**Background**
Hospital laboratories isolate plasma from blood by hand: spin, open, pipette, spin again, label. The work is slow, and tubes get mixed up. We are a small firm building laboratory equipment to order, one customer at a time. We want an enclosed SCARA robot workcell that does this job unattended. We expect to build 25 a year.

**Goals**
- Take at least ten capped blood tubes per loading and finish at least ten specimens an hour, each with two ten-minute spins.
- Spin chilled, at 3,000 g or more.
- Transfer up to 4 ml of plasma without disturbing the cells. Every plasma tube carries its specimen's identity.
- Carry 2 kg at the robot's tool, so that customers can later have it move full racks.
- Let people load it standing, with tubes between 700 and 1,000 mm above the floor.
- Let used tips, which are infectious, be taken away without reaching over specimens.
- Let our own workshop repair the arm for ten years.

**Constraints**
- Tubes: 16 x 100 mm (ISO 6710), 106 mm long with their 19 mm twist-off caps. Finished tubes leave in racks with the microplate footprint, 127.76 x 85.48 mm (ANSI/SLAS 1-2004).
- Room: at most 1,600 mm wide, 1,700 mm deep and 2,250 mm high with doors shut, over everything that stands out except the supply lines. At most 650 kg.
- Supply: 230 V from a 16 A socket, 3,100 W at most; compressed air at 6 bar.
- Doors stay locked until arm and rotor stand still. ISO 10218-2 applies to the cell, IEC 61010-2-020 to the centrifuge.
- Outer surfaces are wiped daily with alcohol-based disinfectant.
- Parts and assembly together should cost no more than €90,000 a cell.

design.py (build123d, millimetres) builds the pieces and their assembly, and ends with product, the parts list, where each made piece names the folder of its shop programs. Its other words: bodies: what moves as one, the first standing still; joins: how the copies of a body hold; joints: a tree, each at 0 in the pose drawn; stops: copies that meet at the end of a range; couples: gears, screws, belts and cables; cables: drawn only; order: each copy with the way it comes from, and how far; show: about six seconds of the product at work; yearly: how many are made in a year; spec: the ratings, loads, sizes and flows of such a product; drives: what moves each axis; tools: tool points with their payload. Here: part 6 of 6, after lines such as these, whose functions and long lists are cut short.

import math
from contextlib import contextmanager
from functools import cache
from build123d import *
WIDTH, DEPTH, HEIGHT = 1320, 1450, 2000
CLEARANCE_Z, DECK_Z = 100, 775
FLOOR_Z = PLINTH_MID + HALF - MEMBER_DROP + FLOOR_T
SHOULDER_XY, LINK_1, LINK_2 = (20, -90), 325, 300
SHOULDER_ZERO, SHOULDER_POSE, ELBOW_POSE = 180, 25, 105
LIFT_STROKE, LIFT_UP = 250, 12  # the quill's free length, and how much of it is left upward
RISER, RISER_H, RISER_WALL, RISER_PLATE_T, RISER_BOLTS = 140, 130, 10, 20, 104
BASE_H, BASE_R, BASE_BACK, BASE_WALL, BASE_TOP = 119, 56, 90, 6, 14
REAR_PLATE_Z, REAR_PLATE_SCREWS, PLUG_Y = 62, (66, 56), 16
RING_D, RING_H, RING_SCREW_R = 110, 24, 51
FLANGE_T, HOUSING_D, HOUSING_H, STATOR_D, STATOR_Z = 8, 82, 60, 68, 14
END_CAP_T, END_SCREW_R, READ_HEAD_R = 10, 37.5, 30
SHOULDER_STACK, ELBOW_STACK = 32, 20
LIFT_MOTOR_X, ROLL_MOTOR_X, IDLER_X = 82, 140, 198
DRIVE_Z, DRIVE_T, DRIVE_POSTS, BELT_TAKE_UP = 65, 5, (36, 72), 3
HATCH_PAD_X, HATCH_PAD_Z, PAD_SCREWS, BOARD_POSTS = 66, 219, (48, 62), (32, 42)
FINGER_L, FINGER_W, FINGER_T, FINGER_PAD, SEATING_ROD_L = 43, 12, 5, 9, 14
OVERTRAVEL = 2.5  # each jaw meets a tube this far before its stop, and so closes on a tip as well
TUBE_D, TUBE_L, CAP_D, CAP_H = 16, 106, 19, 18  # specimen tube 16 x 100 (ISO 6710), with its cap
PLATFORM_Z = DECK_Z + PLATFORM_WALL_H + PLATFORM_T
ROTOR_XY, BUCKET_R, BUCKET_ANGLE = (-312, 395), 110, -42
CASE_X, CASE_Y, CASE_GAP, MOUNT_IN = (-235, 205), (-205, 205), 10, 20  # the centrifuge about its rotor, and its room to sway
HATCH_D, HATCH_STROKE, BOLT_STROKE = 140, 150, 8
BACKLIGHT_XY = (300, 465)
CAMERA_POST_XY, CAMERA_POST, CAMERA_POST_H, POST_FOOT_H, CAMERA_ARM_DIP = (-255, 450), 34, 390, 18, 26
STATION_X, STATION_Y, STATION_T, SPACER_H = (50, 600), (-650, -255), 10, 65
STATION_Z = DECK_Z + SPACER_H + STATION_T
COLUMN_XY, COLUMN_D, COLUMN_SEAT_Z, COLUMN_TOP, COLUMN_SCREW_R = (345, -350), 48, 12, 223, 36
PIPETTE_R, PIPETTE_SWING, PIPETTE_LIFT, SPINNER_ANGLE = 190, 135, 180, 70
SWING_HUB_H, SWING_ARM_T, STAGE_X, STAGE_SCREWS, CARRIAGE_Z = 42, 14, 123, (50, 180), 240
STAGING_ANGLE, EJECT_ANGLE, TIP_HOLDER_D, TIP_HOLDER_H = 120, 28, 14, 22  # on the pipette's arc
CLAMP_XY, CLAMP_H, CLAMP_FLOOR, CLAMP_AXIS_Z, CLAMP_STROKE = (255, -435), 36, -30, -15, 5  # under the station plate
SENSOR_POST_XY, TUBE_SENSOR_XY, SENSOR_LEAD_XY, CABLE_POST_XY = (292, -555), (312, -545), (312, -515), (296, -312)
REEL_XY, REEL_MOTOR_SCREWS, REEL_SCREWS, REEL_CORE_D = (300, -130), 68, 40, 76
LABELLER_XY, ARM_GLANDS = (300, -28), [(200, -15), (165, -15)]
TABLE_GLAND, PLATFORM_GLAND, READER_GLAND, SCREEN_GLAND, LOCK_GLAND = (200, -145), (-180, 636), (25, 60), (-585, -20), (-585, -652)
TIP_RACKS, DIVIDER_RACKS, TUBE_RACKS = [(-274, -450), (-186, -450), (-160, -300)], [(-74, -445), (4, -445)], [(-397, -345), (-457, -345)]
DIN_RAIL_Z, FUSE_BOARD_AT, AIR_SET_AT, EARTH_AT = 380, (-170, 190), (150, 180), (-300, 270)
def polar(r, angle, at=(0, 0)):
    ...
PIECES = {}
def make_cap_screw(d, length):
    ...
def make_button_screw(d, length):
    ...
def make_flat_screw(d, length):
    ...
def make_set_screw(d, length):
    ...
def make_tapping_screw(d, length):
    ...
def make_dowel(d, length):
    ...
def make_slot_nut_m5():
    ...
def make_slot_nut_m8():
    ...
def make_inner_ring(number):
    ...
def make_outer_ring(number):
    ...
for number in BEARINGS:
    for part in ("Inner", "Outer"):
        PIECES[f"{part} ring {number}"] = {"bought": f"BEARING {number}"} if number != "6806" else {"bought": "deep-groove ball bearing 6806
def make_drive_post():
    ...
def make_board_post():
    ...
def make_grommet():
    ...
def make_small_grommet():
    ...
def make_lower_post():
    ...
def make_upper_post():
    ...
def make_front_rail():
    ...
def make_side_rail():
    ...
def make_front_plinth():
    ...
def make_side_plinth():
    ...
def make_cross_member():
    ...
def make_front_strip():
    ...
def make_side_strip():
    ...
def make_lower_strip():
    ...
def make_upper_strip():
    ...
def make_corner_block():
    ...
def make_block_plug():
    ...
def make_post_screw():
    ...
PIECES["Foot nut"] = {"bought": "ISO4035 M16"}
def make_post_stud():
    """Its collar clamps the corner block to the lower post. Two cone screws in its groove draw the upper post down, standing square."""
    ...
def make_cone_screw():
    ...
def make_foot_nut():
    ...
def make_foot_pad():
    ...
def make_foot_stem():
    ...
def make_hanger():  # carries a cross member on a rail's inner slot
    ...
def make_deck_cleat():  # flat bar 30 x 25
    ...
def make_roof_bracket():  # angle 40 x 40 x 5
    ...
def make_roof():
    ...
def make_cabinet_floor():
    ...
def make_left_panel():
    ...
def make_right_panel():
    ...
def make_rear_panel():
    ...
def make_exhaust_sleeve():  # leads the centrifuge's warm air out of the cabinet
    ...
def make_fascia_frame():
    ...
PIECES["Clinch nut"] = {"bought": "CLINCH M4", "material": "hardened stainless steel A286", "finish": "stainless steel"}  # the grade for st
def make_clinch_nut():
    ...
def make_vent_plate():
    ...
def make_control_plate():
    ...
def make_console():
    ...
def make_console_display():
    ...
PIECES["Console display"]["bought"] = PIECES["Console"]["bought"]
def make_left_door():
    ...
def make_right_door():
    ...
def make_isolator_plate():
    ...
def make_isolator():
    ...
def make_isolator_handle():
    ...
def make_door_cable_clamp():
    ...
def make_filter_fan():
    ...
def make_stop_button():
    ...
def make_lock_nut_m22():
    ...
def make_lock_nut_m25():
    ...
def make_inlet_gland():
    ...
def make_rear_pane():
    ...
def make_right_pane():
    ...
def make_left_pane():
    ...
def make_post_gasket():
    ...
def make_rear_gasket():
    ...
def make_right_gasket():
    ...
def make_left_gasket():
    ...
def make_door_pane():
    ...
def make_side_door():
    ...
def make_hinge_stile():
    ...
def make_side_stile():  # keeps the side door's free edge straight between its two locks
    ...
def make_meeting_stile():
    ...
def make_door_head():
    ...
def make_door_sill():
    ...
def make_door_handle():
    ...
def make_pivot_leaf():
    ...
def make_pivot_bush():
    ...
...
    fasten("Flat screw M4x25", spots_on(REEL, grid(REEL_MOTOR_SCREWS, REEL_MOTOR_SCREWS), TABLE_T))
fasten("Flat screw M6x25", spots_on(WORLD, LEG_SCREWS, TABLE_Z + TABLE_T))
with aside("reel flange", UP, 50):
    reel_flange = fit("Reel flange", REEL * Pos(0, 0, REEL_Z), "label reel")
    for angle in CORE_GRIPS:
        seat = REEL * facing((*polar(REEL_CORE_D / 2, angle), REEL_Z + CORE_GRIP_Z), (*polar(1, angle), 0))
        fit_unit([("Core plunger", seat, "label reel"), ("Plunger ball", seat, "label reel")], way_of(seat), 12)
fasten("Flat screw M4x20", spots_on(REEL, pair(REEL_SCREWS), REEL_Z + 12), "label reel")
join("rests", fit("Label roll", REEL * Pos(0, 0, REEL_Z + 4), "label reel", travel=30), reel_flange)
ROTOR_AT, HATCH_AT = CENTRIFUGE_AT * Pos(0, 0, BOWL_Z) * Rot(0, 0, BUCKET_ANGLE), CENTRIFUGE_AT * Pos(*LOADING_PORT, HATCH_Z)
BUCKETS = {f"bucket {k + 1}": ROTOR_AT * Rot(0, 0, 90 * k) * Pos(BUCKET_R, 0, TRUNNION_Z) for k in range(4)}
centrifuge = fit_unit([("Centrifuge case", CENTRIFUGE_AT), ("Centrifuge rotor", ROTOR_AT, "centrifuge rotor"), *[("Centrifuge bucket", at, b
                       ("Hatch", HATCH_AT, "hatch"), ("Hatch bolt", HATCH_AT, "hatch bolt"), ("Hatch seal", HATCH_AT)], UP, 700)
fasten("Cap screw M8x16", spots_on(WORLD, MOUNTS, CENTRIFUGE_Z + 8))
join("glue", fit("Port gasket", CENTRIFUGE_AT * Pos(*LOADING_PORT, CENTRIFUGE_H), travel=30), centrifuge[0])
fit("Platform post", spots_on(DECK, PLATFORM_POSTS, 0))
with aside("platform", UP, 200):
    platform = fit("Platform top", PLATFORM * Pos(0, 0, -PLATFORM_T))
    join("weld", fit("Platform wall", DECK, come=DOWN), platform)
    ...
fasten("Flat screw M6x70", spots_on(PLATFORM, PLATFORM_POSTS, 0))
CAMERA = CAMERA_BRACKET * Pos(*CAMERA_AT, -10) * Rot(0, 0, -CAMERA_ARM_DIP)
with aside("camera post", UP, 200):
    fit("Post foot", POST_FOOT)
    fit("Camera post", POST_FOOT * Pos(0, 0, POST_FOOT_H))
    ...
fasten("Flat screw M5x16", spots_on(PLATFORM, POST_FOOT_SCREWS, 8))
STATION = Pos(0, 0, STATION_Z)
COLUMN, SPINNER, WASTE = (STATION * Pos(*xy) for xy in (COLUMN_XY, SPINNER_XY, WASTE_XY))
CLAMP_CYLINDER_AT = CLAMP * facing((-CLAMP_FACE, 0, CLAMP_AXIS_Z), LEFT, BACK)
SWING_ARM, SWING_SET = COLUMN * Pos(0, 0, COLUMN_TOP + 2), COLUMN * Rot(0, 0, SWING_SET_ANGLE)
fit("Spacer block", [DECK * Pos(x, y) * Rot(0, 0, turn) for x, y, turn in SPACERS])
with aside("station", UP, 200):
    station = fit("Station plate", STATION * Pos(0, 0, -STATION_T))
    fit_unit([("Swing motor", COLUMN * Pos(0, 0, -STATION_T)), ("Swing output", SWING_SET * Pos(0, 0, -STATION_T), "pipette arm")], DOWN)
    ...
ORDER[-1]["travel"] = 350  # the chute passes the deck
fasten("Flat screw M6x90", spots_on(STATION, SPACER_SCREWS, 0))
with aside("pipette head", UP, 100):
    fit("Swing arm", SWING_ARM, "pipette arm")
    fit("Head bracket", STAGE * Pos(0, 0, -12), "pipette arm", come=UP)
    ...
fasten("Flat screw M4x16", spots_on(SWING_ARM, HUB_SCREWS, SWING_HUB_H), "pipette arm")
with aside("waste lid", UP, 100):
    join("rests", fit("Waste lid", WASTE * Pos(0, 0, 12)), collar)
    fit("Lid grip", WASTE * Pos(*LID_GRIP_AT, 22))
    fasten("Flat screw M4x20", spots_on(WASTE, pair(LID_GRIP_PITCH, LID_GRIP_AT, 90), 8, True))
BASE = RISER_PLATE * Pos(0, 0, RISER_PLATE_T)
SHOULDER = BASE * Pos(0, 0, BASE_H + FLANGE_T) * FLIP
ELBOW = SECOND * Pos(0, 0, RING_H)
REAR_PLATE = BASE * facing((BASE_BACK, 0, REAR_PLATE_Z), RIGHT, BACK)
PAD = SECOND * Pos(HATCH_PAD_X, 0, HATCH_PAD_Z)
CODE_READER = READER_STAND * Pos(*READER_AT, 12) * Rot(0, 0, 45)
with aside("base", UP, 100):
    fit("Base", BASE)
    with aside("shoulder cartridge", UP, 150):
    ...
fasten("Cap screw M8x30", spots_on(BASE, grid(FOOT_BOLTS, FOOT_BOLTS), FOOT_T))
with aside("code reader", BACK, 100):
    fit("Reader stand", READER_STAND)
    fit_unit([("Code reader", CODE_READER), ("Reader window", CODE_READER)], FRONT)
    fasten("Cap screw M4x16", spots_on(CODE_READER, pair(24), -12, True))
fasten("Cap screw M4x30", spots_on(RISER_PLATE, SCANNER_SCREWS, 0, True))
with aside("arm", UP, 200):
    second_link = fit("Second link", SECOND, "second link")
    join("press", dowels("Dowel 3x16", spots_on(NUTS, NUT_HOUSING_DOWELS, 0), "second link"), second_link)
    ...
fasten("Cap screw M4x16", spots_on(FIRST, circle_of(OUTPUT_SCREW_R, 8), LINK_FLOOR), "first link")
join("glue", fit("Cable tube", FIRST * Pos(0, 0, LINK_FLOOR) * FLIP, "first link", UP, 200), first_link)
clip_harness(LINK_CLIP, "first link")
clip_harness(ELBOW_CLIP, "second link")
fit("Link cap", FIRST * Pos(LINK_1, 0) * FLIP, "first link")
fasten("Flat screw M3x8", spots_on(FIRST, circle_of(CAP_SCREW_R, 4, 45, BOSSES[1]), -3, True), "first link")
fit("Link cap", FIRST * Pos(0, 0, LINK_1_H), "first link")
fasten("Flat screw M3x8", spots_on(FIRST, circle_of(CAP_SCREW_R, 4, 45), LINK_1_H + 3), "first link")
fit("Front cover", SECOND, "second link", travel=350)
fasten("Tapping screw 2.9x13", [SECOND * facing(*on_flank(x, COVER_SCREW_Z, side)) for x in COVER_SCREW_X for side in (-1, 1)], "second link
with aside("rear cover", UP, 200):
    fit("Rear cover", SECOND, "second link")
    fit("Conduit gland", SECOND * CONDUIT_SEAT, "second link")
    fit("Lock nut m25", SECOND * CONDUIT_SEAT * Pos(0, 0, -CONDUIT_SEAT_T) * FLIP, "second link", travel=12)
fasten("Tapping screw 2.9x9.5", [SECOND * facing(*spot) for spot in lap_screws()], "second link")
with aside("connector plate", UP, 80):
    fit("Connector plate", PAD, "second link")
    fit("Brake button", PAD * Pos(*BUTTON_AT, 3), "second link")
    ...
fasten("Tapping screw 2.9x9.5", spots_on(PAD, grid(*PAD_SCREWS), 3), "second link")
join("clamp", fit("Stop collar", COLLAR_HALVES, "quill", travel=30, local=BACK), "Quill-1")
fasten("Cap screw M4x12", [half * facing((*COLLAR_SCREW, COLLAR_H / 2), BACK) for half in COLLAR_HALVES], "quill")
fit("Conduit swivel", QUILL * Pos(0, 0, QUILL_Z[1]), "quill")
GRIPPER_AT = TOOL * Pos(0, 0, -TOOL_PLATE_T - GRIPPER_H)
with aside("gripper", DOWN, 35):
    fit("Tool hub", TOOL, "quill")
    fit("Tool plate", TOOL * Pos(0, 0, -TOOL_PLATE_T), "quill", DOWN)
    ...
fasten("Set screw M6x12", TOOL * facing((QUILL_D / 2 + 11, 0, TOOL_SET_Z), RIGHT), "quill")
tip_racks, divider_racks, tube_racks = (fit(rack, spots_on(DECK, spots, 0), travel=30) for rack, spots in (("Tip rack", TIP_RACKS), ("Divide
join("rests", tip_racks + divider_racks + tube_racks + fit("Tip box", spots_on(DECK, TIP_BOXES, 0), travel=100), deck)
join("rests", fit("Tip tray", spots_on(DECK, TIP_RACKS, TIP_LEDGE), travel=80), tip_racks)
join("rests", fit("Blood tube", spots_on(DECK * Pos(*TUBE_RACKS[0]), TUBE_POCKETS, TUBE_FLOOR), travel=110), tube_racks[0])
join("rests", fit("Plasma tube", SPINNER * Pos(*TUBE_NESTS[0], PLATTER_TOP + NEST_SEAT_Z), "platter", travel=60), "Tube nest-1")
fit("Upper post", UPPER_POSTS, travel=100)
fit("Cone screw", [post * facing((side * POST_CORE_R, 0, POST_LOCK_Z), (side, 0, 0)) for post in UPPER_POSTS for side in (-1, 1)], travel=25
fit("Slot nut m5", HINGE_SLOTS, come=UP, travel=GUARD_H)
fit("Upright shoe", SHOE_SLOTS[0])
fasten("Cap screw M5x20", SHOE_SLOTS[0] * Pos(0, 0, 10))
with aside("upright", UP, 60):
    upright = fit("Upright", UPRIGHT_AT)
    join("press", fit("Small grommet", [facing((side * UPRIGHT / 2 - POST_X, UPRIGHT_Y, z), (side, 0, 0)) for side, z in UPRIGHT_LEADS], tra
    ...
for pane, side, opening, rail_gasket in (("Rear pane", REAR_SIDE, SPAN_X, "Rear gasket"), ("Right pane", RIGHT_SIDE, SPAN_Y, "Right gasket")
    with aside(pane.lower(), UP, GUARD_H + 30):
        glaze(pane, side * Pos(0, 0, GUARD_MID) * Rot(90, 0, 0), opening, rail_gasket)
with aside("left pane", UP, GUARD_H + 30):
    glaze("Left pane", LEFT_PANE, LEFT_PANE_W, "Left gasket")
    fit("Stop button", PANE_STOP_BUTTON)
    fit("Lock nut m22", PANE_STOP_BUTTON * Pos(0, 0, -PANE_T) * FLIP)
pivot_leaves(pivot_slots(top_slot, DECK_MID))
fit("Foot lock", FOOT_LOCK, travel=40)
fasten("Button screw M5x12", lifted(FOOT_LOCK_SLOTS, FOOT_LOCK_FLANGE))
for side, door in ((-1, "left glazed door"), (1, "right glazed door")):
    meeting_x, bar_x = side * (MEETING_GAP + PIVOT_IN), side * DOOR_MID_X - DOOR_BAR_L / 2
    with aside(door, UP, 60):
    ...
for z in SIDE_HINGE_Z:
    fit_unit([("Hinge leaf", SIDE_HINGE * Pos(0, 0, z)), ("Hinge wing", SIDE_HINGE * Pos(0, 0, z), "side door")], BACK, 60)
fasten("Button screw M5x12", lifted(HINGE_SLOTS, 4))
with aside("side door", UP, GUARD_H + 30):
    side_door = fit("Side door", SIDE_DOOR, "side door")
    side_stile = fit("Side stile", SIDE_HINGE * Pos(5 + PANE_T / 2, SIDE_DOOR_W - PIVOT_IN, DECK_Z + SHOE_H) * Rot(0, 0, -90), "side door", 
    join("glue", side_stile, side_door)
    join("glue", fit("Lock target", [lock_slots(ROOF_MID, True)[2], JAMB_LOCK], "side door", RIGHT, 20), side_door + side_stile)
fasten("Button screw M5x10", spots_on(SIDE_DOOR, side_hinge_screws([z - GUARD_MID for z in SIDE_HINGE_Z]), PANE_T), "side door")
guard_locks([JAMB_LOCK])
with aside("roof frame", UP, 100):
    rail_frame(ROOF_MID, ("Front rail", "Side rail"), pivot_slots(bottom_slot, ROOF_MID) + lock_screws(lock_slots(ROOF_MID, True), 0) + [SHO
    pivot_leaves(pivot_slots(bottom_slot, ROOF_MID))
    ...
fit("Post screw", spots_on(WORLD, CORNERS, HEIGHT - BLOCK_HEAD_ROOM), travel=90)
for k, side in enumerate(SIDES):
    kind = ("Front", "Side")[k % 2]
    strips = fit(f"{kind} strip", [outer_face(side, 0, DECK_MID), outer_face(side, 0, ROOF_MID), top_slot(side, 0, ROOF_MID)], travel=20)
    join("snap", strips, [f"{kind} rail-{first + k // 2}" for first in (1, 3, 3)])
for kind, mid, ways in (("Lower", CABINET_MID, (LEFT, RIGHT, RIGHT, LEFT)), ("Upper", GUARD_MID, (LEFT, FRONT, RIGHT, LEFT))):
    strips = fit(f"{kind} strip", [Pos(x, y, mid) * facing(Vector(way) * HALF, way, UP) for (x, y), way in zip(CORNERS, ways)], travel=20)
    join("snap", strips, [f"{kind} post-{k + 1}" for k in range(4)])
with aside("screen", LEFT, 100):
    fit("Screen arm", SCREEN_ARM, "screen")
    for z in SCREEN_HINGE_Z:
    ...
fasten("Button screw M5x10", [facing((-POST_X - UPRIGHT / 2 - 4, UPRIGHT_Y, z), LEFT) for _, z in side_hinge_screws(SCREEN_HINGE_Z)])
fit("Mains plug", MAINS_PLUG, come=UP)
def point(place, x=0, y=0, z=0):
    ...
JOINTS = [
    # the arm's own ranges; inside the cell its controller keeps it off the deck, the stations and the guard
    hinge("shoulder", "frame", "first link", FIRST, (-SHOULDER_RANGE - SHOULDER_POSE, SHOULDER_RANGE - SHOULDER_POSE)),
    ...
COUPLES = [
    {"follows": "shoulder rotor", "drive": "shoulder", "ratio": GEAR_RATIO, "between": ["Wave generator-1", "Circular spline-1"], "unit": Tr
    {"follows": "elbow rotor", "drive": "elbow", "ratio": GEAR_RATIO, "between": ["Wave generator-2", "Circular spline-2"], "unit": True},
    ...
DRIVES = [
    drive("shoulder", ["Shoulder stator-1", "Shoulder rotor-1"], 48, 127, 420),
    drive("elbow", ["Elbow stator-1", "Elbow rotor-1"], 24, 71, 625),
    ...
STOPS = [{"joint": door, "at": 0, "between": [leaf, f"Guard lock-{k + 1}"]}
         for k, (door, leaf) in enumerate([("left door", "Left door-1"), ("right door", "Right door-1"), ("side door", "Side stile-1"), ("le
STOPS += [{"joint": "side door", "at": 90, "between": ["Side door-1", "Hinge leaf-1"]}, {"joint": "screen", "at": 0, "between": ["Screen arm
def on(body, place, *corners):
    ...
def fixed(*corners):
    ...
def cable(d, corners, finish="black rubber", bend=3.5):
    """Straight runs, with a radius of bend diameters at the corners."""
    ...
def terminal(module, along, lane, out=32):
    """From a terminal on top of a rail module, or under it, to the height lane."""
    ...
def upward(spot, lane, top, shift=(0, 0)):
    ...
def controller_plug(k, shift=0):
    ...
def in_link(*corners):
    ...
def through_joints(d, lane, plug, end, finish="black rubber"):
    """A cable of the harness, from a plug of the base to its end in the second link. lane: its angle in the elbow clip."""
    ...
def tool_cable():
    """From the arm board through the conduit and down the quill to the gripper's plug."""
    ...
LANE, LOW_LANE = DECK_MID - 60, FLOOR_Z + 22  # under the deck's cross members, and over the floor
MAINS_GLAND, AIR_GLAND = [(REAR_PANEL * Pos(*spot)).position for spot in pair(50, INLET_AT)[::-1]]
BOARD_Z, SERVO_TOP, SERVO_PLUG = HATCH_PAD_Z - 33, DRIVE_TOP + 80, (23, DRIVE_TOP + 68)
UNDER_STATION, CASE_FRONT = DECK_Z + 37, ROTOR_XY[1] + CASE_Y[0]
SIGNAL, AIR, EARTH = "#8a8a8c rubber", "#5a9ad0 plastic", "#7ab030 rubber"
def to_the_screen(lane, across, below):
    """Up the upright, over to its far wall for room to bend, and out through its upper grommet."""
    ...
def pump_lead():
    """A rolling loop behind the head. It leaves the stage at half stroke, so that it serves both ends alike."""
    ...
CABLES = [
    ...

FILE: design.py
    cable(6, on("frame", CONSOLE, (0, 0, -35), (0, 0, CONSOLE.position.X - ROTOR_XY[0] - CASE_X[0])), SIGNAL),
    cable(5, terminal("Network switch", 0, LANE - 25, 15) + fixed((-220, 100, LANE - 25), (-220, CASE_FRONT, LANE - 25)), SIGNAL),
    cable(5, terminal("Network switch", 6, 380, 50) + fixed((270, -280, 380), (462, 152, 380)) + controller_plug(2, 12), SIGNAL),

    # the arm
    *[cable(8, controller_plug(k)[::-1] + fixed((330 + 60 * k, 152, LANE - 20 * k)) + upward(gland, LANE - 20 * k, RISER_PLATE_Z + RISER_PLATE_T + REAR_PLATE_Z + 5)
            + on("frame", REAR_PLATE, (plug, 5, 54), (plug, 5, 23)))
      for k, (gland, plug) in enumerate(zip(ARM_GLANDS, (-PLUG_Y, PLUG_Y)))],
    cable(5, on("frame", BASE, (BASE_BACK - 7, -PLUG_Y, REAR_PLATE_Z + 5), (66, -PLUG_Y, REAR_PLATE_Z + 5), (66, -24, 30), (10, -40, 30), (*LEAD_HOLE, 20)) + on("frame", SHOULDER, (*LEAD_HOLE, STATOR_Z + SHOULDER_STACK))),
    cable(4, on("frame", BASE, (BASE_BACK - 7, PLUG_Y, REAR_PLATE_Z + 5), (66, PLUG_Y, REAR_PLATE_Z + 5), (52, 0, 53.5), (35, 0, 53.5)), SIGNAL),
    *[cable(1.5, on("frame", REAR_PLATE, (8 + x, -15, -14), (8 + x, -15, -24), (PLUG_Y + x, 1, -24), (PLUG_Y + x, 1, -10)), finish) for x, finish in ((-1, "#c0281e rubber"), (1, "black rubber"))],
    through_joints(4.5, 0, -PLUG_Y, in_link((36, 48, 166), (4, 39, 163), (*LEAD_HOLE, 120)) + on("second link", ELBOW, (*LEAD_HOLE, STATOR_Z + ELBOW_STACK))),
    through_joints(5, -76, -PLUG_Y, in_link((LIFT_MOTOR_X - 7, *SERVO_PLUG))),
    through_joints(5, 76, -PLUG_Y, in_link((LIFT_MOTOR_X, 38, 143), (ROLL_MOTOR_X - 20, *SERVO_PLUG), (ROLL_MOTOR_X - 7, *SERVO_PLUG))),
    through_joints(6, 180, PLUG_Y, in_link((HATCH_PAD_X - 8, -3, 172), (HATCH_PAD_X - 14, -3, BOARD_Z)), SIGNAL),
    *[cable(3, in_link((HATCH_PAD_X + 9, y, BOARD_Z), (HATCH_PAD_X + 9, y, lane), (x, end, lane), (x, end, z)), SIGNAL)
      for y, lane, x, end, z in ((9, 172, READ_HEAD_R, 0, RING_H + HOUSING_H + END_CAP_T + 7), (-9, 165, LIFT_MOTOR_X, 12, SERVO_TOP))],
    cable(3, in_link((HATCH_PAD_X + 9, 0, BOARD_Z), (HATCH_PAD_X + 9, 0, 174), (ROLL_MOTOR_X - 19, 0, 174)), SIGNAL),
    cable(3, in_link((HATCH_PAD_X + 9, -19, BOARD_Z), (HATCH_PAD_X + 9, -19, 168), (ROLL_MOTOR_X - 20, -4, 168))),
    cable(3, in_link((HATCH_PAD_X, -19, BOARD_Z), (HATCH_PAD_X, -19, 165), (46, -22, 150), (46, -22, DRIVE_Z - 6), (LIFT_MOTOR_X - 21, -12, DRIVE_Z - 13))),
    *[cable(1.2, on("second link", PAD, (BUTTON_AT[0], y, -15), (BUTTON_AT[0], y, -20), (25, y, -20), (25, y, -40), (-6.5, y, -40), (-6.5, y, -32)), "#c0281e rubber") for y in (-5.2, -3.8)],
    tool_cable(),
    # the stations
    cable(6, terminal("Station drives", -20, LANE - 10) + upward(COLUMN_XY, LANE - 10, STATION_Z - STATION_T - 95)),
    cable(5, terminal("Station drives", 0, LANE - 20) + upward(COLUMN_XY, LANE - 20, UNDER_STATION, (33, -33)) + on("frame", SPINNER, (0, 60, UNDER_STATION - STATION_Z), (0, 21, UNDER_STATION - STATION_Z))),
    cable(5, terminal("Station drives", 20, LANE) + upward(COLUMN_XY, LANE, DECK_Z + 15, (-33, 33)) + upward(CABLE_POST_XY, STATION_Z - 25, STATION_Z + COLUMN_TOP + 22)
          + on("pipette arm", SWING_ARM, (0, 34, 20), (STAGE_X - 35, 43, 20), (STAGE_X, 43, 20)), SIGNAL),
    pump_lead(),
    cable(4, terminal("Logic controller", 0, LANE - 30) + upward(COLUMN_XY, LANE - 30, UNDER_STATION, (-33, -33)) + upward(SENSOR_LEAD_XY, UNDER_STATION, STATION_Z + 20) + on("frame", STATION, (TUBE_SENSOR_XY[0], TUBE_SENSOR_XY[1] + 11, 20)), SIGNAL),
    cable(6, terminal("Station drives", 40, LANE - 5) + upward(TABLE_GLAND, LANE - 5, 860, (0, -4)) + fixed((REEL_XY[0] - 31, TABLE_GLAND[1] - 4, 860))),
    cable(6, terminal("Network switch", 8, LANE - 15, 55) + upward(TABLE_GLAND, LANE - 15, 805, (0, 4)) + on("frame", DECK * Pos(*LABELLER_XY), (-100, -20, 30), (-64, -20, 30)), SIGNAL),
    cable(5, terminal("Network switch", -8, LANE - 35, 15) + upward(READER_GLAND, LANE - 35, RISER_PLATE_Z + 125) + on("frame", CODE_READER, (50, 0, 14), (25, 0, 14)), SIGNAL),
    cable(5, terminal("Network switch", -8, LANE, 32) + fixed((-70, 150, LANE), (-70, PLATFORM_GLAND[1], LANE)) + upward(PLATFORM_GLAND, LANE, PLATFORM_Z + 22)
          + upward(CAMERA_POST_XY, PLATFORM_Z + 22, PLATFORM_Z + 340, (22, 56)) + on("frame", CAMERA, (0, 0, -71), (0, 0, -44)), SIGNAL),
    cable(4, terminal("Logic controller", 10, LANE - 5, 45) + upward(BACKLIGHT_GLAND, LANE - 5, DECK_Z + 40) + on("frame", DECK * Pos(*BACKLIGHT_XY), (34, 15, 40), (11, 15, 40)), SIGNAL),
    cable(6, terminal("Computer", 15, LANE - 28, 60) + to_the_screen(2, -2.5, 90)),
    # air
    cable(4, on("frame", BACKPLATE_FACE, (*AIR_SET_AT, 55), (*AIR_SET_AT, 150), (AIR_SET_AT[0], LANE - 45 - FLOOR_Z, 150)) + upward(COLUMN_XY, LANE - 45, DECK_Z + 14, (-36, -12))
          + on("frame", CLAMP_CYLINDER_AT, (0, 36, 12), (0, 12, 12)), AIR),
    cable(10, fixed(*[(AIR_GLAND.X, y, AIR_GLAND.Z) for y in (AIR_GLAND.Y + 30, 600)], (540, 560, AIR_GLAND.Z), (540, -262, AIR_GLAND.Z)) + on("frame", BACKPLATE_FACE, (AIR_SET_AT[0] + 19, AIR_GLAND.Z - FLOOR_Z, 32)), AIR),
]


def over(spot, turn):
    """The joint values that put the gripper over a spot of the deck, its jaws at the angle turn."""
    x, y = spot[0] - SHOULDER_XY[0], spot[1] - SHOULDER_XY[1]
    bend = math.acos((x * x + y * y - LINK_1 ** 2 - LINK_2 ** 2) / (2 * LINK_1 * LINK_2))
    shoulder = math.degrees(math.atan2(y, x) - math.atan2(LINK_2 * math.sin(bend), LINK_1 + LINK_2 * math.cos(bend))) % 360 - SHOULDER_ZERO - SHOULDER_POSE
    elbow = math.degrees(bend) - ELBOW_POSE
    return {"shoulder": round(shoulder, 3), "elbow": round(elbow, 3), "roll": round(turn - shoulder - elbow, 3)}


def jaws(opening):
    return {"grip": opening, "grip left": opening}


def down_to(tube_top):
    """The lift that brings the seating rod just over a cap."""
    return tube_top + SEATING_ROD_L + 1 - GRIPPER_AT.position.Z


PICKED = [a + b for a, b in zip(TUBE_RACKS[0], TUBE_POCKETS[0])]
BUCKET_POCKET = polar(POCKET_R, BUCKET_ANGLE + 45, HATCH_XY)
OPEN, SWUNG = OVERTRAVEL + 3.5, dict.fromkeys(BUCKETS, 90)
SHOW = [{"move": move, "seconds": seconds} for move, seconds in (
    ({"lift": LIFT_UP, "hatch bolt": BOLT_STROKE, **jaws(OPEN)}, 0.2),
    ({**over(PICKED, 45), "pipette traverse": -PIPETTE_SWING, "label reel": 120}, 0.7),
    ({"lift": down_to(DECK_Z + TUBE_FLOOR + TUBE_L), "pipette lift": -175}, 0.4),
    (jaws(OVERTRAVEL + 2.2), 0.2),
    ({"lift": LIFT_UP, "pipette lift": 0}, 0.4),
    ({**over((-400, -100), 45), "pipette traverse": -59, "spinner": -35}, 0.4),
    ({**over(BUCKET_POCKET, BUCKET_ANGLE + 135), "hatch": HATCH_STROKE, "pipette lift": -120}, 0.7),
    ({"lift": down_to(ROTOR_AT.position.Z + TRUNNION_Z - BUCKET_DEEP + TUBE_L), "pipette lift": 0}, 0.5),
    ({**jaws(OPEN), "pipette traverse": -EJECT_ANGLE, "tube clamp": CLAMP_STROKE}, 0.3),
    ({"lift": LIFT_UP, "pipette lift": -175}, 0.5),
    ({"hatch": 0, "pipette lift": 0, "tube clamp": 0}, 0.4),
    ({"hatch bolt": 0}, 0.1),
    ({"shoulder": 0, "elbow": 0, "roll": 0, "pipette traverse": 0, "spinner": 0, "centrifuge": 720, **SWUNG}, 1),
    ({"lift": 0, **jaws(0), "centrifuge": 1080, **dict.fromkeys(BUCKETS, 0)}, 0.5))]

if __name__ == "__main__":
    assembly = Compound(children=[
        *copies("Front plinth", make_front_plinth()),  # Front plinth
        *copies("Side plinth", make_side_plinth()),  # Side plinth
        *copies("Slot nut m5", make_slot_nut_m5()),  # Slot nut m5
        *copies("Slot nut m8", make_slot_nut_m8()),  # Slot nut m8
        *copies("Corner block", make_corner_block()),  # Corner block
        *copies("Cap screw M8x25", make_cap_screw(8, 25)),  # Cap screw M8x25
        *copies("Block plug", make_block_plug()),  # Block plug
        *copies("Cross member", make_cross_member()),  # Cross member
        *copies("Hanger", make_hanger()),  # Hanger
        *copies("Flat screw M8x25", make_flat_screw(8, 25)),  # Flat screw M8x25
        *copies("Cap screw M8x20", make_cap_screw(8, 20)),  # Cap screw M8x20
        *copies("Cabinet floor", make_cabinet_floor()),  # Cabinet floor
        *copies("Button screw M8x16", make_button_screw(8, 16)),  # Button screw M8x16
        *copies("Lower post", make_lower_post()),  # Lower post
        *copies("Foot pad", make_foot_pad()),  # Foot pad
        *copies("Foot stem", make_foot_stem()),  # Foot stem
        *copies("Foot nut", make_foot_nut()),  # Foot nut
        *copies("Pivot leaf", make_pivot_leaf()),  # Pivot leaf
        *copies("Flat screw M5x12", make_flat_screw(5, 12)),  # Flat screw M5x12
        *copies("Left panel", make_left_panel()),  # Left panel
        *copies("Weld stud", make_weld_stud()),  # Weld stud
        *copies("Fascia frame", make_fascia_frame()),  # Fascia frame
        *copies("Clinch nut", make_clinch_nut()),  # Clinch nut
        *copies("Vent plate", make_vent_plate()),  # Vent plate
        *copies("Control plate", make_control_plate()),  # Control plate
        *copies("Button screw M4x8", make_button_screw(4, 8)),  # Button screw M4x8
        *copies("Console", make_console()),  # Console
        *copies("Console display", make_console_display()),  # Console display
        *copies("Button screw M4x6", make_button_screw(4, 6)),  # Button screw M4x6
        *copies("Right panel", make_right_panel()),  # Right panel
        *copies("Stop button", make_stop_button()),  # Stop button
        *copies("Lock nut m22", make_lock_nut_m22()),  # Lock nut m22
        *copies("Rear panel", make_rear_panel()),  # Rear panel
        *copies("Filter fan", make_filter_fan()),  # Filter fan
        *copies("Inlet gland", make_inlet_gland()),  # Inlet gland
        *copies("Lock nut m25", make_lock_nut_m25()),  # Lock nut m25
        *copies("Button screw M5x12", make_button_screw(5, 12)),  # Button screw M5x12
        *copies("Left door", make_left_door()),  # Left door
        *copies("Pivot bush", make_pivot_bush()),  # Pivot bush
        *copies("Cabinet lock target", make_cabinet_lock_target()),  # Cabinet lock target
        *copies("Right door", make_right_door()),  # Right door
        *copies("Door cable clamp", make_door_cable_clamp()),  # Door cable clamp
        *copies("Isolator plate", make_isolator_plate()),  # Isolator plate
        *copies("Isolator", make_isolator()),  # Isolator
        *copies("Isolator handle", make_isolator_handle()),  # Isolator handle
        *copies("Button screw M4x12", make_button_screw(4, 12)),  # Button screw M4x12
        *copies("Front rail", make_front_rail()),  # Front rail
        *copies("Side rail", make_side_rail()),  # Side rail
        *copies("Guard lock", make_guard_lock()),  # Guard lock
        *copies("Cap screw M5x30", make_cap_screw(5, 30)),  # Cap screw M5x30
        *copies("Earth stud", make_earth_stud()),  # Earth stud
        *copies("Post stud", make_post_stud()),  # Post stud
        *copies("Exhaust sleeve", make_exhaust_sleeve()),  # Exhaust sleeve
        *copies("Rubber mount", make_rubber_mount()),  # Rubber mount
        *copies("Robot controller", make_robot_controller()),  # Robot controller
        *copies("Button screw M5x8", make_button_screw(5, 8)),  # Button screw M5x8
        *copies("Backplate", make_backplate()),  # Backplate
        *copies("Mounting rail", make_mounting_rail()),  # Mounting rail
        *copies("Terminal rail", make_terminal_rail()),  # Terminal rail
        *copies("Button screw M5x6", make_button_screw(5, 6)),  # Button screw M5x6
        *copies("Breakers", make_breakers()),  # Breakers
        *copies("Contactor", make_contactor()),  # Contactor
        *copies("Safety relay", make_safety_relay()),  # Safety relay
        *copies("Power supply", make_power_supply()),  # Power supply
        *copies("Logic controller", make_logic_controller()),  # Logic controller
        *copies("Station drives", make_station_drives()),  # Station drives
        *copies("Computer", make_computer()),  # Computer
        *copies("Network switch", make_network_switch()),  # Network switch
        *copies("Earth terminals", make_earth_terminals()),  # Earth terminals
        *copies("Mains terminals", make_mains_terminals()),  # Mains terminals
        *copies("Air set", make_air_set()),  # Air set
        *copies("Button screw M5x10", make_button_screw(5, 10)),  # Button screw M5x10
        *copies("Board post", make_board_post()),  # Board post
        *copies("Fuse board", make_fuse_board()),  # Fuse board
        *copies("Button screw M3x6", make_button_screw(3, 6)),  # Button screw M3x6
        *copies("Waste partition", make_waste_partition()),  # Waste partition
        *copies("Waste bin", make_waste_bin()),  # Waste bin
        *copies("Deck cleat", make_deck_cleat()),  # Deck cleat
        *copies("Cap screw M8x35", make_cap_screw(8, 35)),  # Cap screw M8x35
        *copies("Deck", make_deck()),  # Deck
        *copies("Dowel 6x16", make_dowel(6, 16)),  # Dowel 6x16
        *copies("Grommet", make_grommet()),  # Grommet
        *copies("Riser", make_riser()),  # Riser
        *copies("Riser plate", make_riser_plate()),  # Riser plate
        *copies("Cap screw M8x160", make_cap_screw(8, 160)),  # Cap screw M8x160
        *copies("Table leg", make_table_leg()),  # Table leg
        *copies("Labeller", make_labeller()),  # Labeller
        *copies("Backlight", make_backlight()),  # Backlight
        *copies("Tool stand", make_tool_stand()),  # Tool stand
        *copies("Cap screw M6x25", make_cap_screw(6, 25)),  # Cap screw M6x25
        *copies("Table top", make_table_top()),  # Table top
        *copies("Reel motor", make_reel_motor()),  # Reel motor
        *copies("Reel spindle", make_reel_spindle()),  # Reel spindle
        *copies("Flat screw M4x25", make_flat_screw(4, 25)),  # Flat screw M4x25
        *copies("Flat screw M6x25", make_flat_screw(6, 25)),  # Flat screw M6x25
        *copies("Reel flange", make_reel_flange()),  # Reel flange
        *copies("Core plunger", make_core_plunger()),  # Core plunger
        *copies("Plunger ball", make_plunger_ball()),  # Plunger ball
        *copies("Flat screw M4x20", make_flat_screw(4, 20)),  # Flat screw M4x20
        *copies("Label roll", make_label_roll()),  # Label roll
        *copies("Centrifuge case", make_centrifuge_case()),  # Centrifuge case
        *copies("Centrifuge rotor", make_centrifuge_rotor()),  # Centrifuge rotor
        *copies("Centrifuge bucket", make_centrifuge_bucket()),  # Centrifuge bucket
        *copies("Hatch", make_hatch()),  # Hatch
        *copies("Hatch bolt", make_hatch_bolt()),  # Hatch bolt
        *copies("Hatch seal", make_hatch_seal()),  # Hatch seal
        *copies("Cap screw M8x16", make_cap_screw(8, 16)),  # Cap screw M8x16
        *copies("Port gasket", make_port_gasket()),  # Port gasket
        *copies("Platform post", make_platform_post()),  # Platform post
        *copies("Platform top", make_platform_top()),  # Platform top
        *copies("Platform wall", make_platform_wall()),  # Platform wall
        *copies("Hatch frame", make_hatch_frame()),  # Hatch frame
        *copies("Flat screw M3x10", make_flat_screw(3, 10)),  # Flat screw M3x10
        *copies("Platform knob", make_platform_knob()),  # Platform knob
        *copies("Flat screw M6x70", make_flat_screw(6, 70)),  # Flat screw M6x70
        *copies("Post foot", make_post_foot()),  # Post foot
        *copies("Camera post", make_camera_post()),  # Camera post
        *copies("Flat screw M5x30", make_flat_screw(5, 30)),  # Flat screw M5x30
        *copies("Camera bracket", make_camera_bracket()),  # Camera bracket
        *copies("Camera arm", make_camera_arm()),  # Camera arm
        *copies("Cap screw M5x20", make_cap_screw(5, 20)),  # Cap screw M5x20
        *copies("Camera", make_camera()),  # Camera
        *copies("Cap screw M4x16", make_cap_screw(4, 16)),  # Cap screw M4x16
        *copies("Flat screw M5x16", make_flat_screw(5, 16)),  # Flat screw M5x16
        *copies("Spacer block", make_spacer_block()),  # Spacer block
        *copies("Station plate", make_station_plate()),  # Station plate
        *copies("Swing motor", make_swing_motor()),  # Swing motor
        *copies("Swing output", make_swing_output()),  # Swing output
        *copies("Spinner motor", make_spinner_motor()),  # Spinner motor
        *copies("Spinner output", make_spinner_output()),  # Spinner output
        *copies("Flat screw M3x16", make_flat_screw(3, 16)),  # Flat screw M3x16
        *copies("Column", make_column()),  # Column
        *copies("Swing shaft", make_swing_shaft()),  # Swing shaft
        *copies("Inner ring 6804", make_inner_ring("6804")),  # Inner ring 6804
        *copies("Outer ring 6804", make_outer_ring("6804")),  # Outer ring 6804
        *copies("Column foot", make_column_foot()),  # Column foot
        *copies("Set screw M6x16", make_set_screw(6, 16)),  # Set screw M6x16
        *copies("Cap screw M4x45", make_cap_screw(4, 45)),  # Cap screw M4x45
        *copies("Set screw M5x6", make_set_screw(5, 6)),  # Set screw M5x6
        *copies("Shim ring", make_shim_ring()),  # Shim ring
        *copies("Spinner base", make_spinner_base()),  # Spinner base
        *copies("Inner ring 6805", make_inner_ring("6805")),  # Inner ring 6805
        *copies("Outer ring 6805", make_outer_ring("6805")),  # Outer ring 6805
        *copies("Platter", make_platter()),  # Platter
        *copies("Tube nest", make_tube_nest()),  # Tube nest
        *copies("Backlight paddle", make_backlight_paddle()),  # Backlight paddle
        *copies("Set screw M4x10", make_set_screw(4, 10)),  # Set screw M4x10
        *copies("Waste collar", make_waste_collar()),  # Waste collar
        *copies("Waste chute", make_waste_chute()),  # Waste chute
        *copies("Tip holder", make_tip_holder()),  # Tip holder
        *copies("Small grommet", make_small_grommet()),  # Small grommet
        *copies("Clamp block", make_clamp_block()),  # Clamp block
        *copies("Clamp cylinder", make_clamp_cylinder()),  # Clamp cylinder
        *copies("Clamp rod", make_clamp_rod()),  # Clamp rod
        *copies("Cap screw M4x30", make_cap_screw(4, 30)),  # Cap screw M4x30
        *copies("Staging nest", make_staging_nest()),  # Staging nest
        *copies("Cap screw M4x20", make_cap_screw(4, 20)),  # Cap screw M4x20
        *copies("Rack locator", make_rack_locator()),  # Rack locator
        *copies("Flat screw M4x16", make_flat_screw(4, 16)),  # Flat screw M4x16
        *copies("Staging block", make_staging_block()),  # Staging block
        *copies("Guard plate", make_guard_plate()),  # Guard plate
        *copies("Sensor post", make_sensor_post()),  # Sensor post
        *copies("Tube sensor", make_tube_sensor()),  # Tube sensor
        *copies("Cable post", make_cable_post()),  # Cable post
        *copies("Flat screw M6x90", make_flat_screw(6, 90)),  # Flat screw M6x90
        *copies("Swing arm", make_swing_arm()),  # Swing arm
        *copies("Head bracket", make_head_bracket()),  # Head bracket
        *copies("Head rib", make_head_rib()),  # Head rib
        *copies("Cap screw M5x25", make_cap_screw(5, 25)),  # Cap screw M5x25
        *copies("Pipette stage", make_pipette_stage()),  # Pipette stage
        *copies("Pipette carriage", make_pipette_carriage()),  # Pipette carriage
        *copies("Pipette pump", make_pipette_pump()),  # Pipette pump
        *copies("Pipette probe", make_pipette_probe()),  # Pipette probe
        *copies("Waste lid", make_waste_lid()),  # Waste lid
        *copies("Lid grip", make_lid_grip()),  # Lid grip
        *copies("Base", make_base()),  # Base
        *copies("Motor housing", make_motor_housing()),  # Motor housing
        *copies("Rotor shaft", make_rotor_shaft()),  # Rotor shaft
        *copies("Inner ring 6806", make_inner_ring("6806")),  # Inner ring 6806
        *copies("Outer ring 6806", make_outer_ring("6806")),  # Outer ring 6806
        *copies("Shoulder rotor", make_shoulder_rotor()),  # Shoulder rotor
        *copies("Shoulder stator", make_shoulder_stator()),  # Shoulder stator
        *copies("Motor cap", make_motor_cap()),  # Motor cap
        *copies("Cap screw M3x16", make_cap_screw(3, 16)),  # Cap screw M3x16
        *copies("Encoder ring", make_encoder_ring()),  # Encoder ring
        *copies("Read head", make_read_head()),  # Read head
        *copies("Cap screw M3x12", make_cap_screw(3, 12)),  # Cap screw M3x12
        *copies("Flange seal", make_flange_seal()),  # Flange seal
        *copies("Flexspline", make_flexspline()),  # Flexspline
        *copies("Circular spline", make_circular_spline()),  # Circular spline
        *copies("Wave generator", make_wave_generator()),  # Wave generator
        *copies("Output seal", make_output_seal()),  # Output seal
        *copies("Tube seal", make_tube_seal()),  # Tube seal
        *copies("Bridge post", make_bridge_post()),  # Bridge post
        *copies("Cable bridge", make_cable_bridge()),  # Cable bridge
        *copies("Tube bush", make_tube_bush()),  # Tube bush
        *copies("Guide bush", make_guide_bush()),  # Guide bush
        *copies("Clip post", make_clip_post()),  # Clip post
        *copies("Harness clip", make_harness_clip()),  # Harness clip
        *copies("Cap screw M4x40", make_cap_screw(4, 40)),  # Cap screw M4x40
        *copies("Shoulder stop", make_shoulder_stop()),  # Shoulder stop
        *copies("Rear plate", make_rear_plate()),  # Rear plate
        *copies("Arm plug", make_arm_plug()),  # Arm plug
        *copies("Plug nut", make_plug_nut()),  # Plug nut
        *copies("Encoder battery", make_encoder_battery()),  # Encoder battery
        *copies("Button screw M3x8", make_button_screw(3, 8)),  # Button screw M3x8
        *copies("Cap screw M8x30", make_cap_screw(8, 30)),  # Cap screw M8x30
        *copies("Reader stand", make_reader_stand()),  # Reader stand
        *copies("Code reader", make_code_reader()),  # Code reader
        *copies("Reader window", make_reader_window()),  # Reader window
        *copies("Second link", make_second_link()),  # Second link
        *copies("Dowel 3x16", make_dowel(3, 16)),  # Dowel 3x16
        *copies("Elbow rotor", make_elbow_rotor()),  # Elbow rotor
        *copies("Elbow stator", make_elbow_stator()),  # Elbow stator
        *copies("Elbow stop", make_elbow_stop()),  # Elbow stop
        *copies("Spline ring", make_spline_ring()),  # Spline ring
        *copies("Nut bearing", make_nut_bearing()),  # Nut bearing
        *copies("Spline nut", make_spline_nut()),  # Spline nut
        *copies("Roll pulley", make_roll_pulley()),  # Roll pulley
        *copies("Cap screw M3x25", make_cap_screw(3, 25)),  # Cap screw M3x25
        *copies("Drive post", make_drive_post()),  # Drive post
        *copies("Nut housing", make_nut_housing()),  # Nut housing
        *copies("Screw ring", make_screw_ring()),  # Screw ring
        *copies("Screw nut", make_screw_nut()),  # Screw nut
        *copies("Cap screw M4x12", make_cap_screw(4, 12)),  # Cap screw M4x12
        *copies("Buffer seat", make_buffer_seat()),  # Buffer seat
        *copies("Lift buffer", make_lift_buffer()),  # Lift buffer
        *copies("Lift pulley", make_lift_pulley()),  # Lift pulley
        *copies("Cap screw M4x70", make_cap_screw(4, 70)),  # Cap screw M4x70
        *copies("Drive plate", make_drive_plate()),  # Drive plate
        *copies("Idler housing", make_idler_housing()),  # Idler housing
        *copies("Cap screw M4x10", make_cap_screw(4, 10)),  # Cap screw M4x10
        *copies("Inner ring 6900", make_inner_ring("6900")),  # Inner ring 6900
        *copies("Outer ring 6900", make_outer_ring("6900")),  # Outer ring 6900
        *copies("Idler shaft", make_idler_shaft()),  # Idler shaft
        *copies("Clamp washer", make_clamp_washer()),  # Clamp washer
        *copies("Cap screw M5x10", make_cap_screw(5, 10)),  # Cap screw M5x10
        *copies("Idler pulley", make_idler_pulley()),  # Idler pulley
        *copies("Idler pinion", make_idler_pinion()),  # Idler pinion
        *copies("Dowel 3x14", make_dowel(3, 14)),  # Dowel 3x14
        *copies("Servo case", make_servo_case()),  # Servo case
        *copies("Servo rotor", make_servo_rotor()),  # Servo rotor
        *copies("Braked servo case", make_braked_servo_case()),  # Braked servo case
        *copies("Braked servo rotor", make_braked_servo_rotor()),  # Braked servo rotor
        *copies("Pinion pulley", make_pinion_pulley()),  # Pinion pulley
        *copies("Set screw M3x3", make_set_screw(3, 3)),  # Set screw M3x3
        *copies("Set screw M3x4", make_set_screw(3, 4)),  # Set screw M3x4
        *copies("Motor pulley", make_motor_pulley()),  # Motor pulley
        *copies("Brake hub", make_brake_hub()),  # Brake hub
        *copies("Lift brake", make_lift_brake()),  # Lift brake
        *copies("Cap screw M4x25", make_cap_screw(4, 25)),  # Cap screw M4x25

        *copies("Second roll belt", make_second_roll_belt()),  # Second roll belt
        *copies("First roll belt", make_first_roll_belt()),  # First roll belt
        *copies("Lift belt", make_lift_belt()),  # Lift belt
        *copies("Quill", make_quill()),  # Quill
        *copies("First link", make_first_link()),  # First link
        *copies("Cable tube", make_cable_tube()),  # Cable tube
        *copies("Link cap", make_link_cap()),  # Link cap
        *copies("Flat screw M3x8", make_flat_screw(3, 8)),  # Flat screw M3x8
        *copies("Purge fitting", make_purge_fitting()),  # Purge fitting
        *copies("Front cover", make_front_cover()),  # Front cover
        *copies("Tapping screw 2.9x13", make_tapping_screw(2.9, 13)),  # Tapping screw 2.9x13
        *copies("Rear cover", make_rear_cover()),  # Rear cover
        *copies("Conduit gland", make_conduit_gland()),  # Conduit gland
        *copies("Tapping screw 2.9x9.5", make_tapping_screw(2.9, 9.5)),  # Tapping screw 2.9x9.5
        *copies("Connector plate", make_connector_plate()),  # Connector plate
        *copies("Brake button", make_brake_button()),  # Brake button
        *copies("Button nut", make_button_nut()),  # Button nut
        *copies("Air fitting", make_air_fitting()),  # Air fitting
        *copies("Arm board", make_arm_board()),  # Arm board
        *copies("Stop collar", make_stop_collar()),  # Stop collar
        *copies("Conduit swivel", make_conduit_swivel()),  # Conduit swivel
        *copies("Tool hub", make_tool_hub()),  # Tool hub
        *copies("Tool plate", make_tool_plate()),  # Tool plate
        *copies("Gripper case", make_gripper_case()),  # Gripper case
        *copies("Gripper jaw", make_gripper_jaw()),  # Gripper jaw
        *copies("Seating rod", make_seating_rod()),  # Seating rod
        *copies("Finger", make_finger()),  # Finger
        *copies("Finger pad", make_finger_pad()),  # Finger pad
        *copies("Flat screw M4x12", make_flat_screw(4, 12)),  # Flat screw M4x12
        *copies("Set screw M6x12", make_set_screw(6, 12)),  # Set screw M6x12
        *copies("Tip rack", make_tip_rack()),  # Tip rack
        *copies("Divider rack", make_divider_rack()),  # Divider rack
        *copies("Tube rack", make_tube_rack()),  # Tube rack
        *copies("Tip box", make_tip_box()),  # Tip box
        *copies("Tip tray", make_tip_tray()),  # Tip tray
        *copies("Blood tube", make_blood_tube()),  # Blood tube
        *copies("Plasma tube", make_plasma_tube()),  # Plasma tube
        *copies("Upper post", make_upper_post()),  # Upper post
        *copies("Cone screw", make_cone_screw()),  # Cone screw
        *copies("Upright shoe", make_upright_shoe()),  # Upright shoe
        *copies("Upright", make_upright()),  # Upright
        *copies("Jamb", make_jamb()),  # Jamb
        *copies("Flat screw M5x20", make_flat_screw(5, 20)),  # Flat screw M5x20
        *copies("Pane channel", make_pane_channel()),  # Pane channel
        *copies("Flat screw M3x12", make_flat_screw(3, 12)),  # Flat screw M3x12
        *copies("Rear pane", make_rear_pane()),  # Rear pane
        *copies("Post gasket", make_post_gasket()),  # Post gasket
        *copies("Rear gasket", make_rear_gasket()),  # Rear gasket
        *copies("Right pane", make_right_pane()),  # Right pane
        *copies("Right gasket", make_right_gasket()),  # Right gasket
        *copies("Left pane", make_left_pane()),  # Left pane
        *copies("Left gasket", make_left_gasket()),  # Left gasket
        *copies("Foot lock", make_foot_lock()),  # Foot lock
        *copies("Door pane", make_door_pane()),  # Door pane
        *copies("Hinge stile", make_hinge_stile()),  # Hinge stile
        *copies("Meeting stile", make_meeting_stile()),  # Meeting stile
        *copies("Door head", make_door_head()),  # Door head
        *copies("Door sill", make_door_sill()),  # Door sill
        *copies("Lock target", make_lock_target()),  # Lock target
        *copies("Foot lock target", make_foot_lock_target()),  # Foot lock target
        *copies("Door handle", make_door_handle()),  # Door handle
        *copies("Button screw M4x30", make_button_screw(4, 30)),  # Button screw M4x30
        *copies("Hinge leaf", make_hinge_leaf()),  # Hinge leaf
        *copies("Hinge wing", make_hinge_wing()),  # Hinge wing
        *copies("Side door", make_side_door()),  # Side door
        *copies("Side stile", make_side_stile()),  # Side stile
        *copies("Roof bracket", make_roof_bracket()),  # Roof bracket
        *copies("Button screw M5x16", make_button_screw(5, 16)),  # Button screw M5x16
        *copies("Roof", make_roof()),  # Roof
        *copies("Post screw", make_post_screw()),  # Post screw
        *copies("Front strip", make_front_strip()),  # Front strip
        *copies("Side strip", make_side_strip()),  # Side strip
        *copies("Lower strip", make_lower_strip()),  # Lower strip
        *copies("Upper strip", make_upper_strip()),  # Upper strip
        *copies("Screen arm", make_screen_arm()),  # Screen arm
        *copies("Flat screw M5x10", make_flat_screw(5, 10)),  # Flat screw M5x10
        *copies("Screen glass", make_screen_glass()),  # Screen glass
        *copies("Screen bezel", make_screen_bezel()),  # Screen bezel
        *copies("Screen case", make_screen_case()),  # Screen case
        *copies("Mains plug", make_mains_plug()),  # Mains plug
    ])

product = {
    "name": "Enclosed SCARA workcell for plasma isolation",
    "yearly": 25,
    "pieces": PIECES,
    "bodies": BODIES,
    "joins": JOINS,
    "joints": JOINTS,
    "stops": STOPS,
    "couples": COUPLES,
    "drives": DRIVES,
    "tools": [{"on": "Tool plate-1", "at": point(GRIPPER_AT, z=-FINGER_L), "payload_kg": 2}],
    "cables": CABLES,
    "order": ORDER,
    "show": SHOW,
    "spec": {"size": [None, None, HEIGHT], "grams": 550000, "mates": [["Screen arm-1", "VESA 100"]], "volts": 230, "watts": 3100},
}
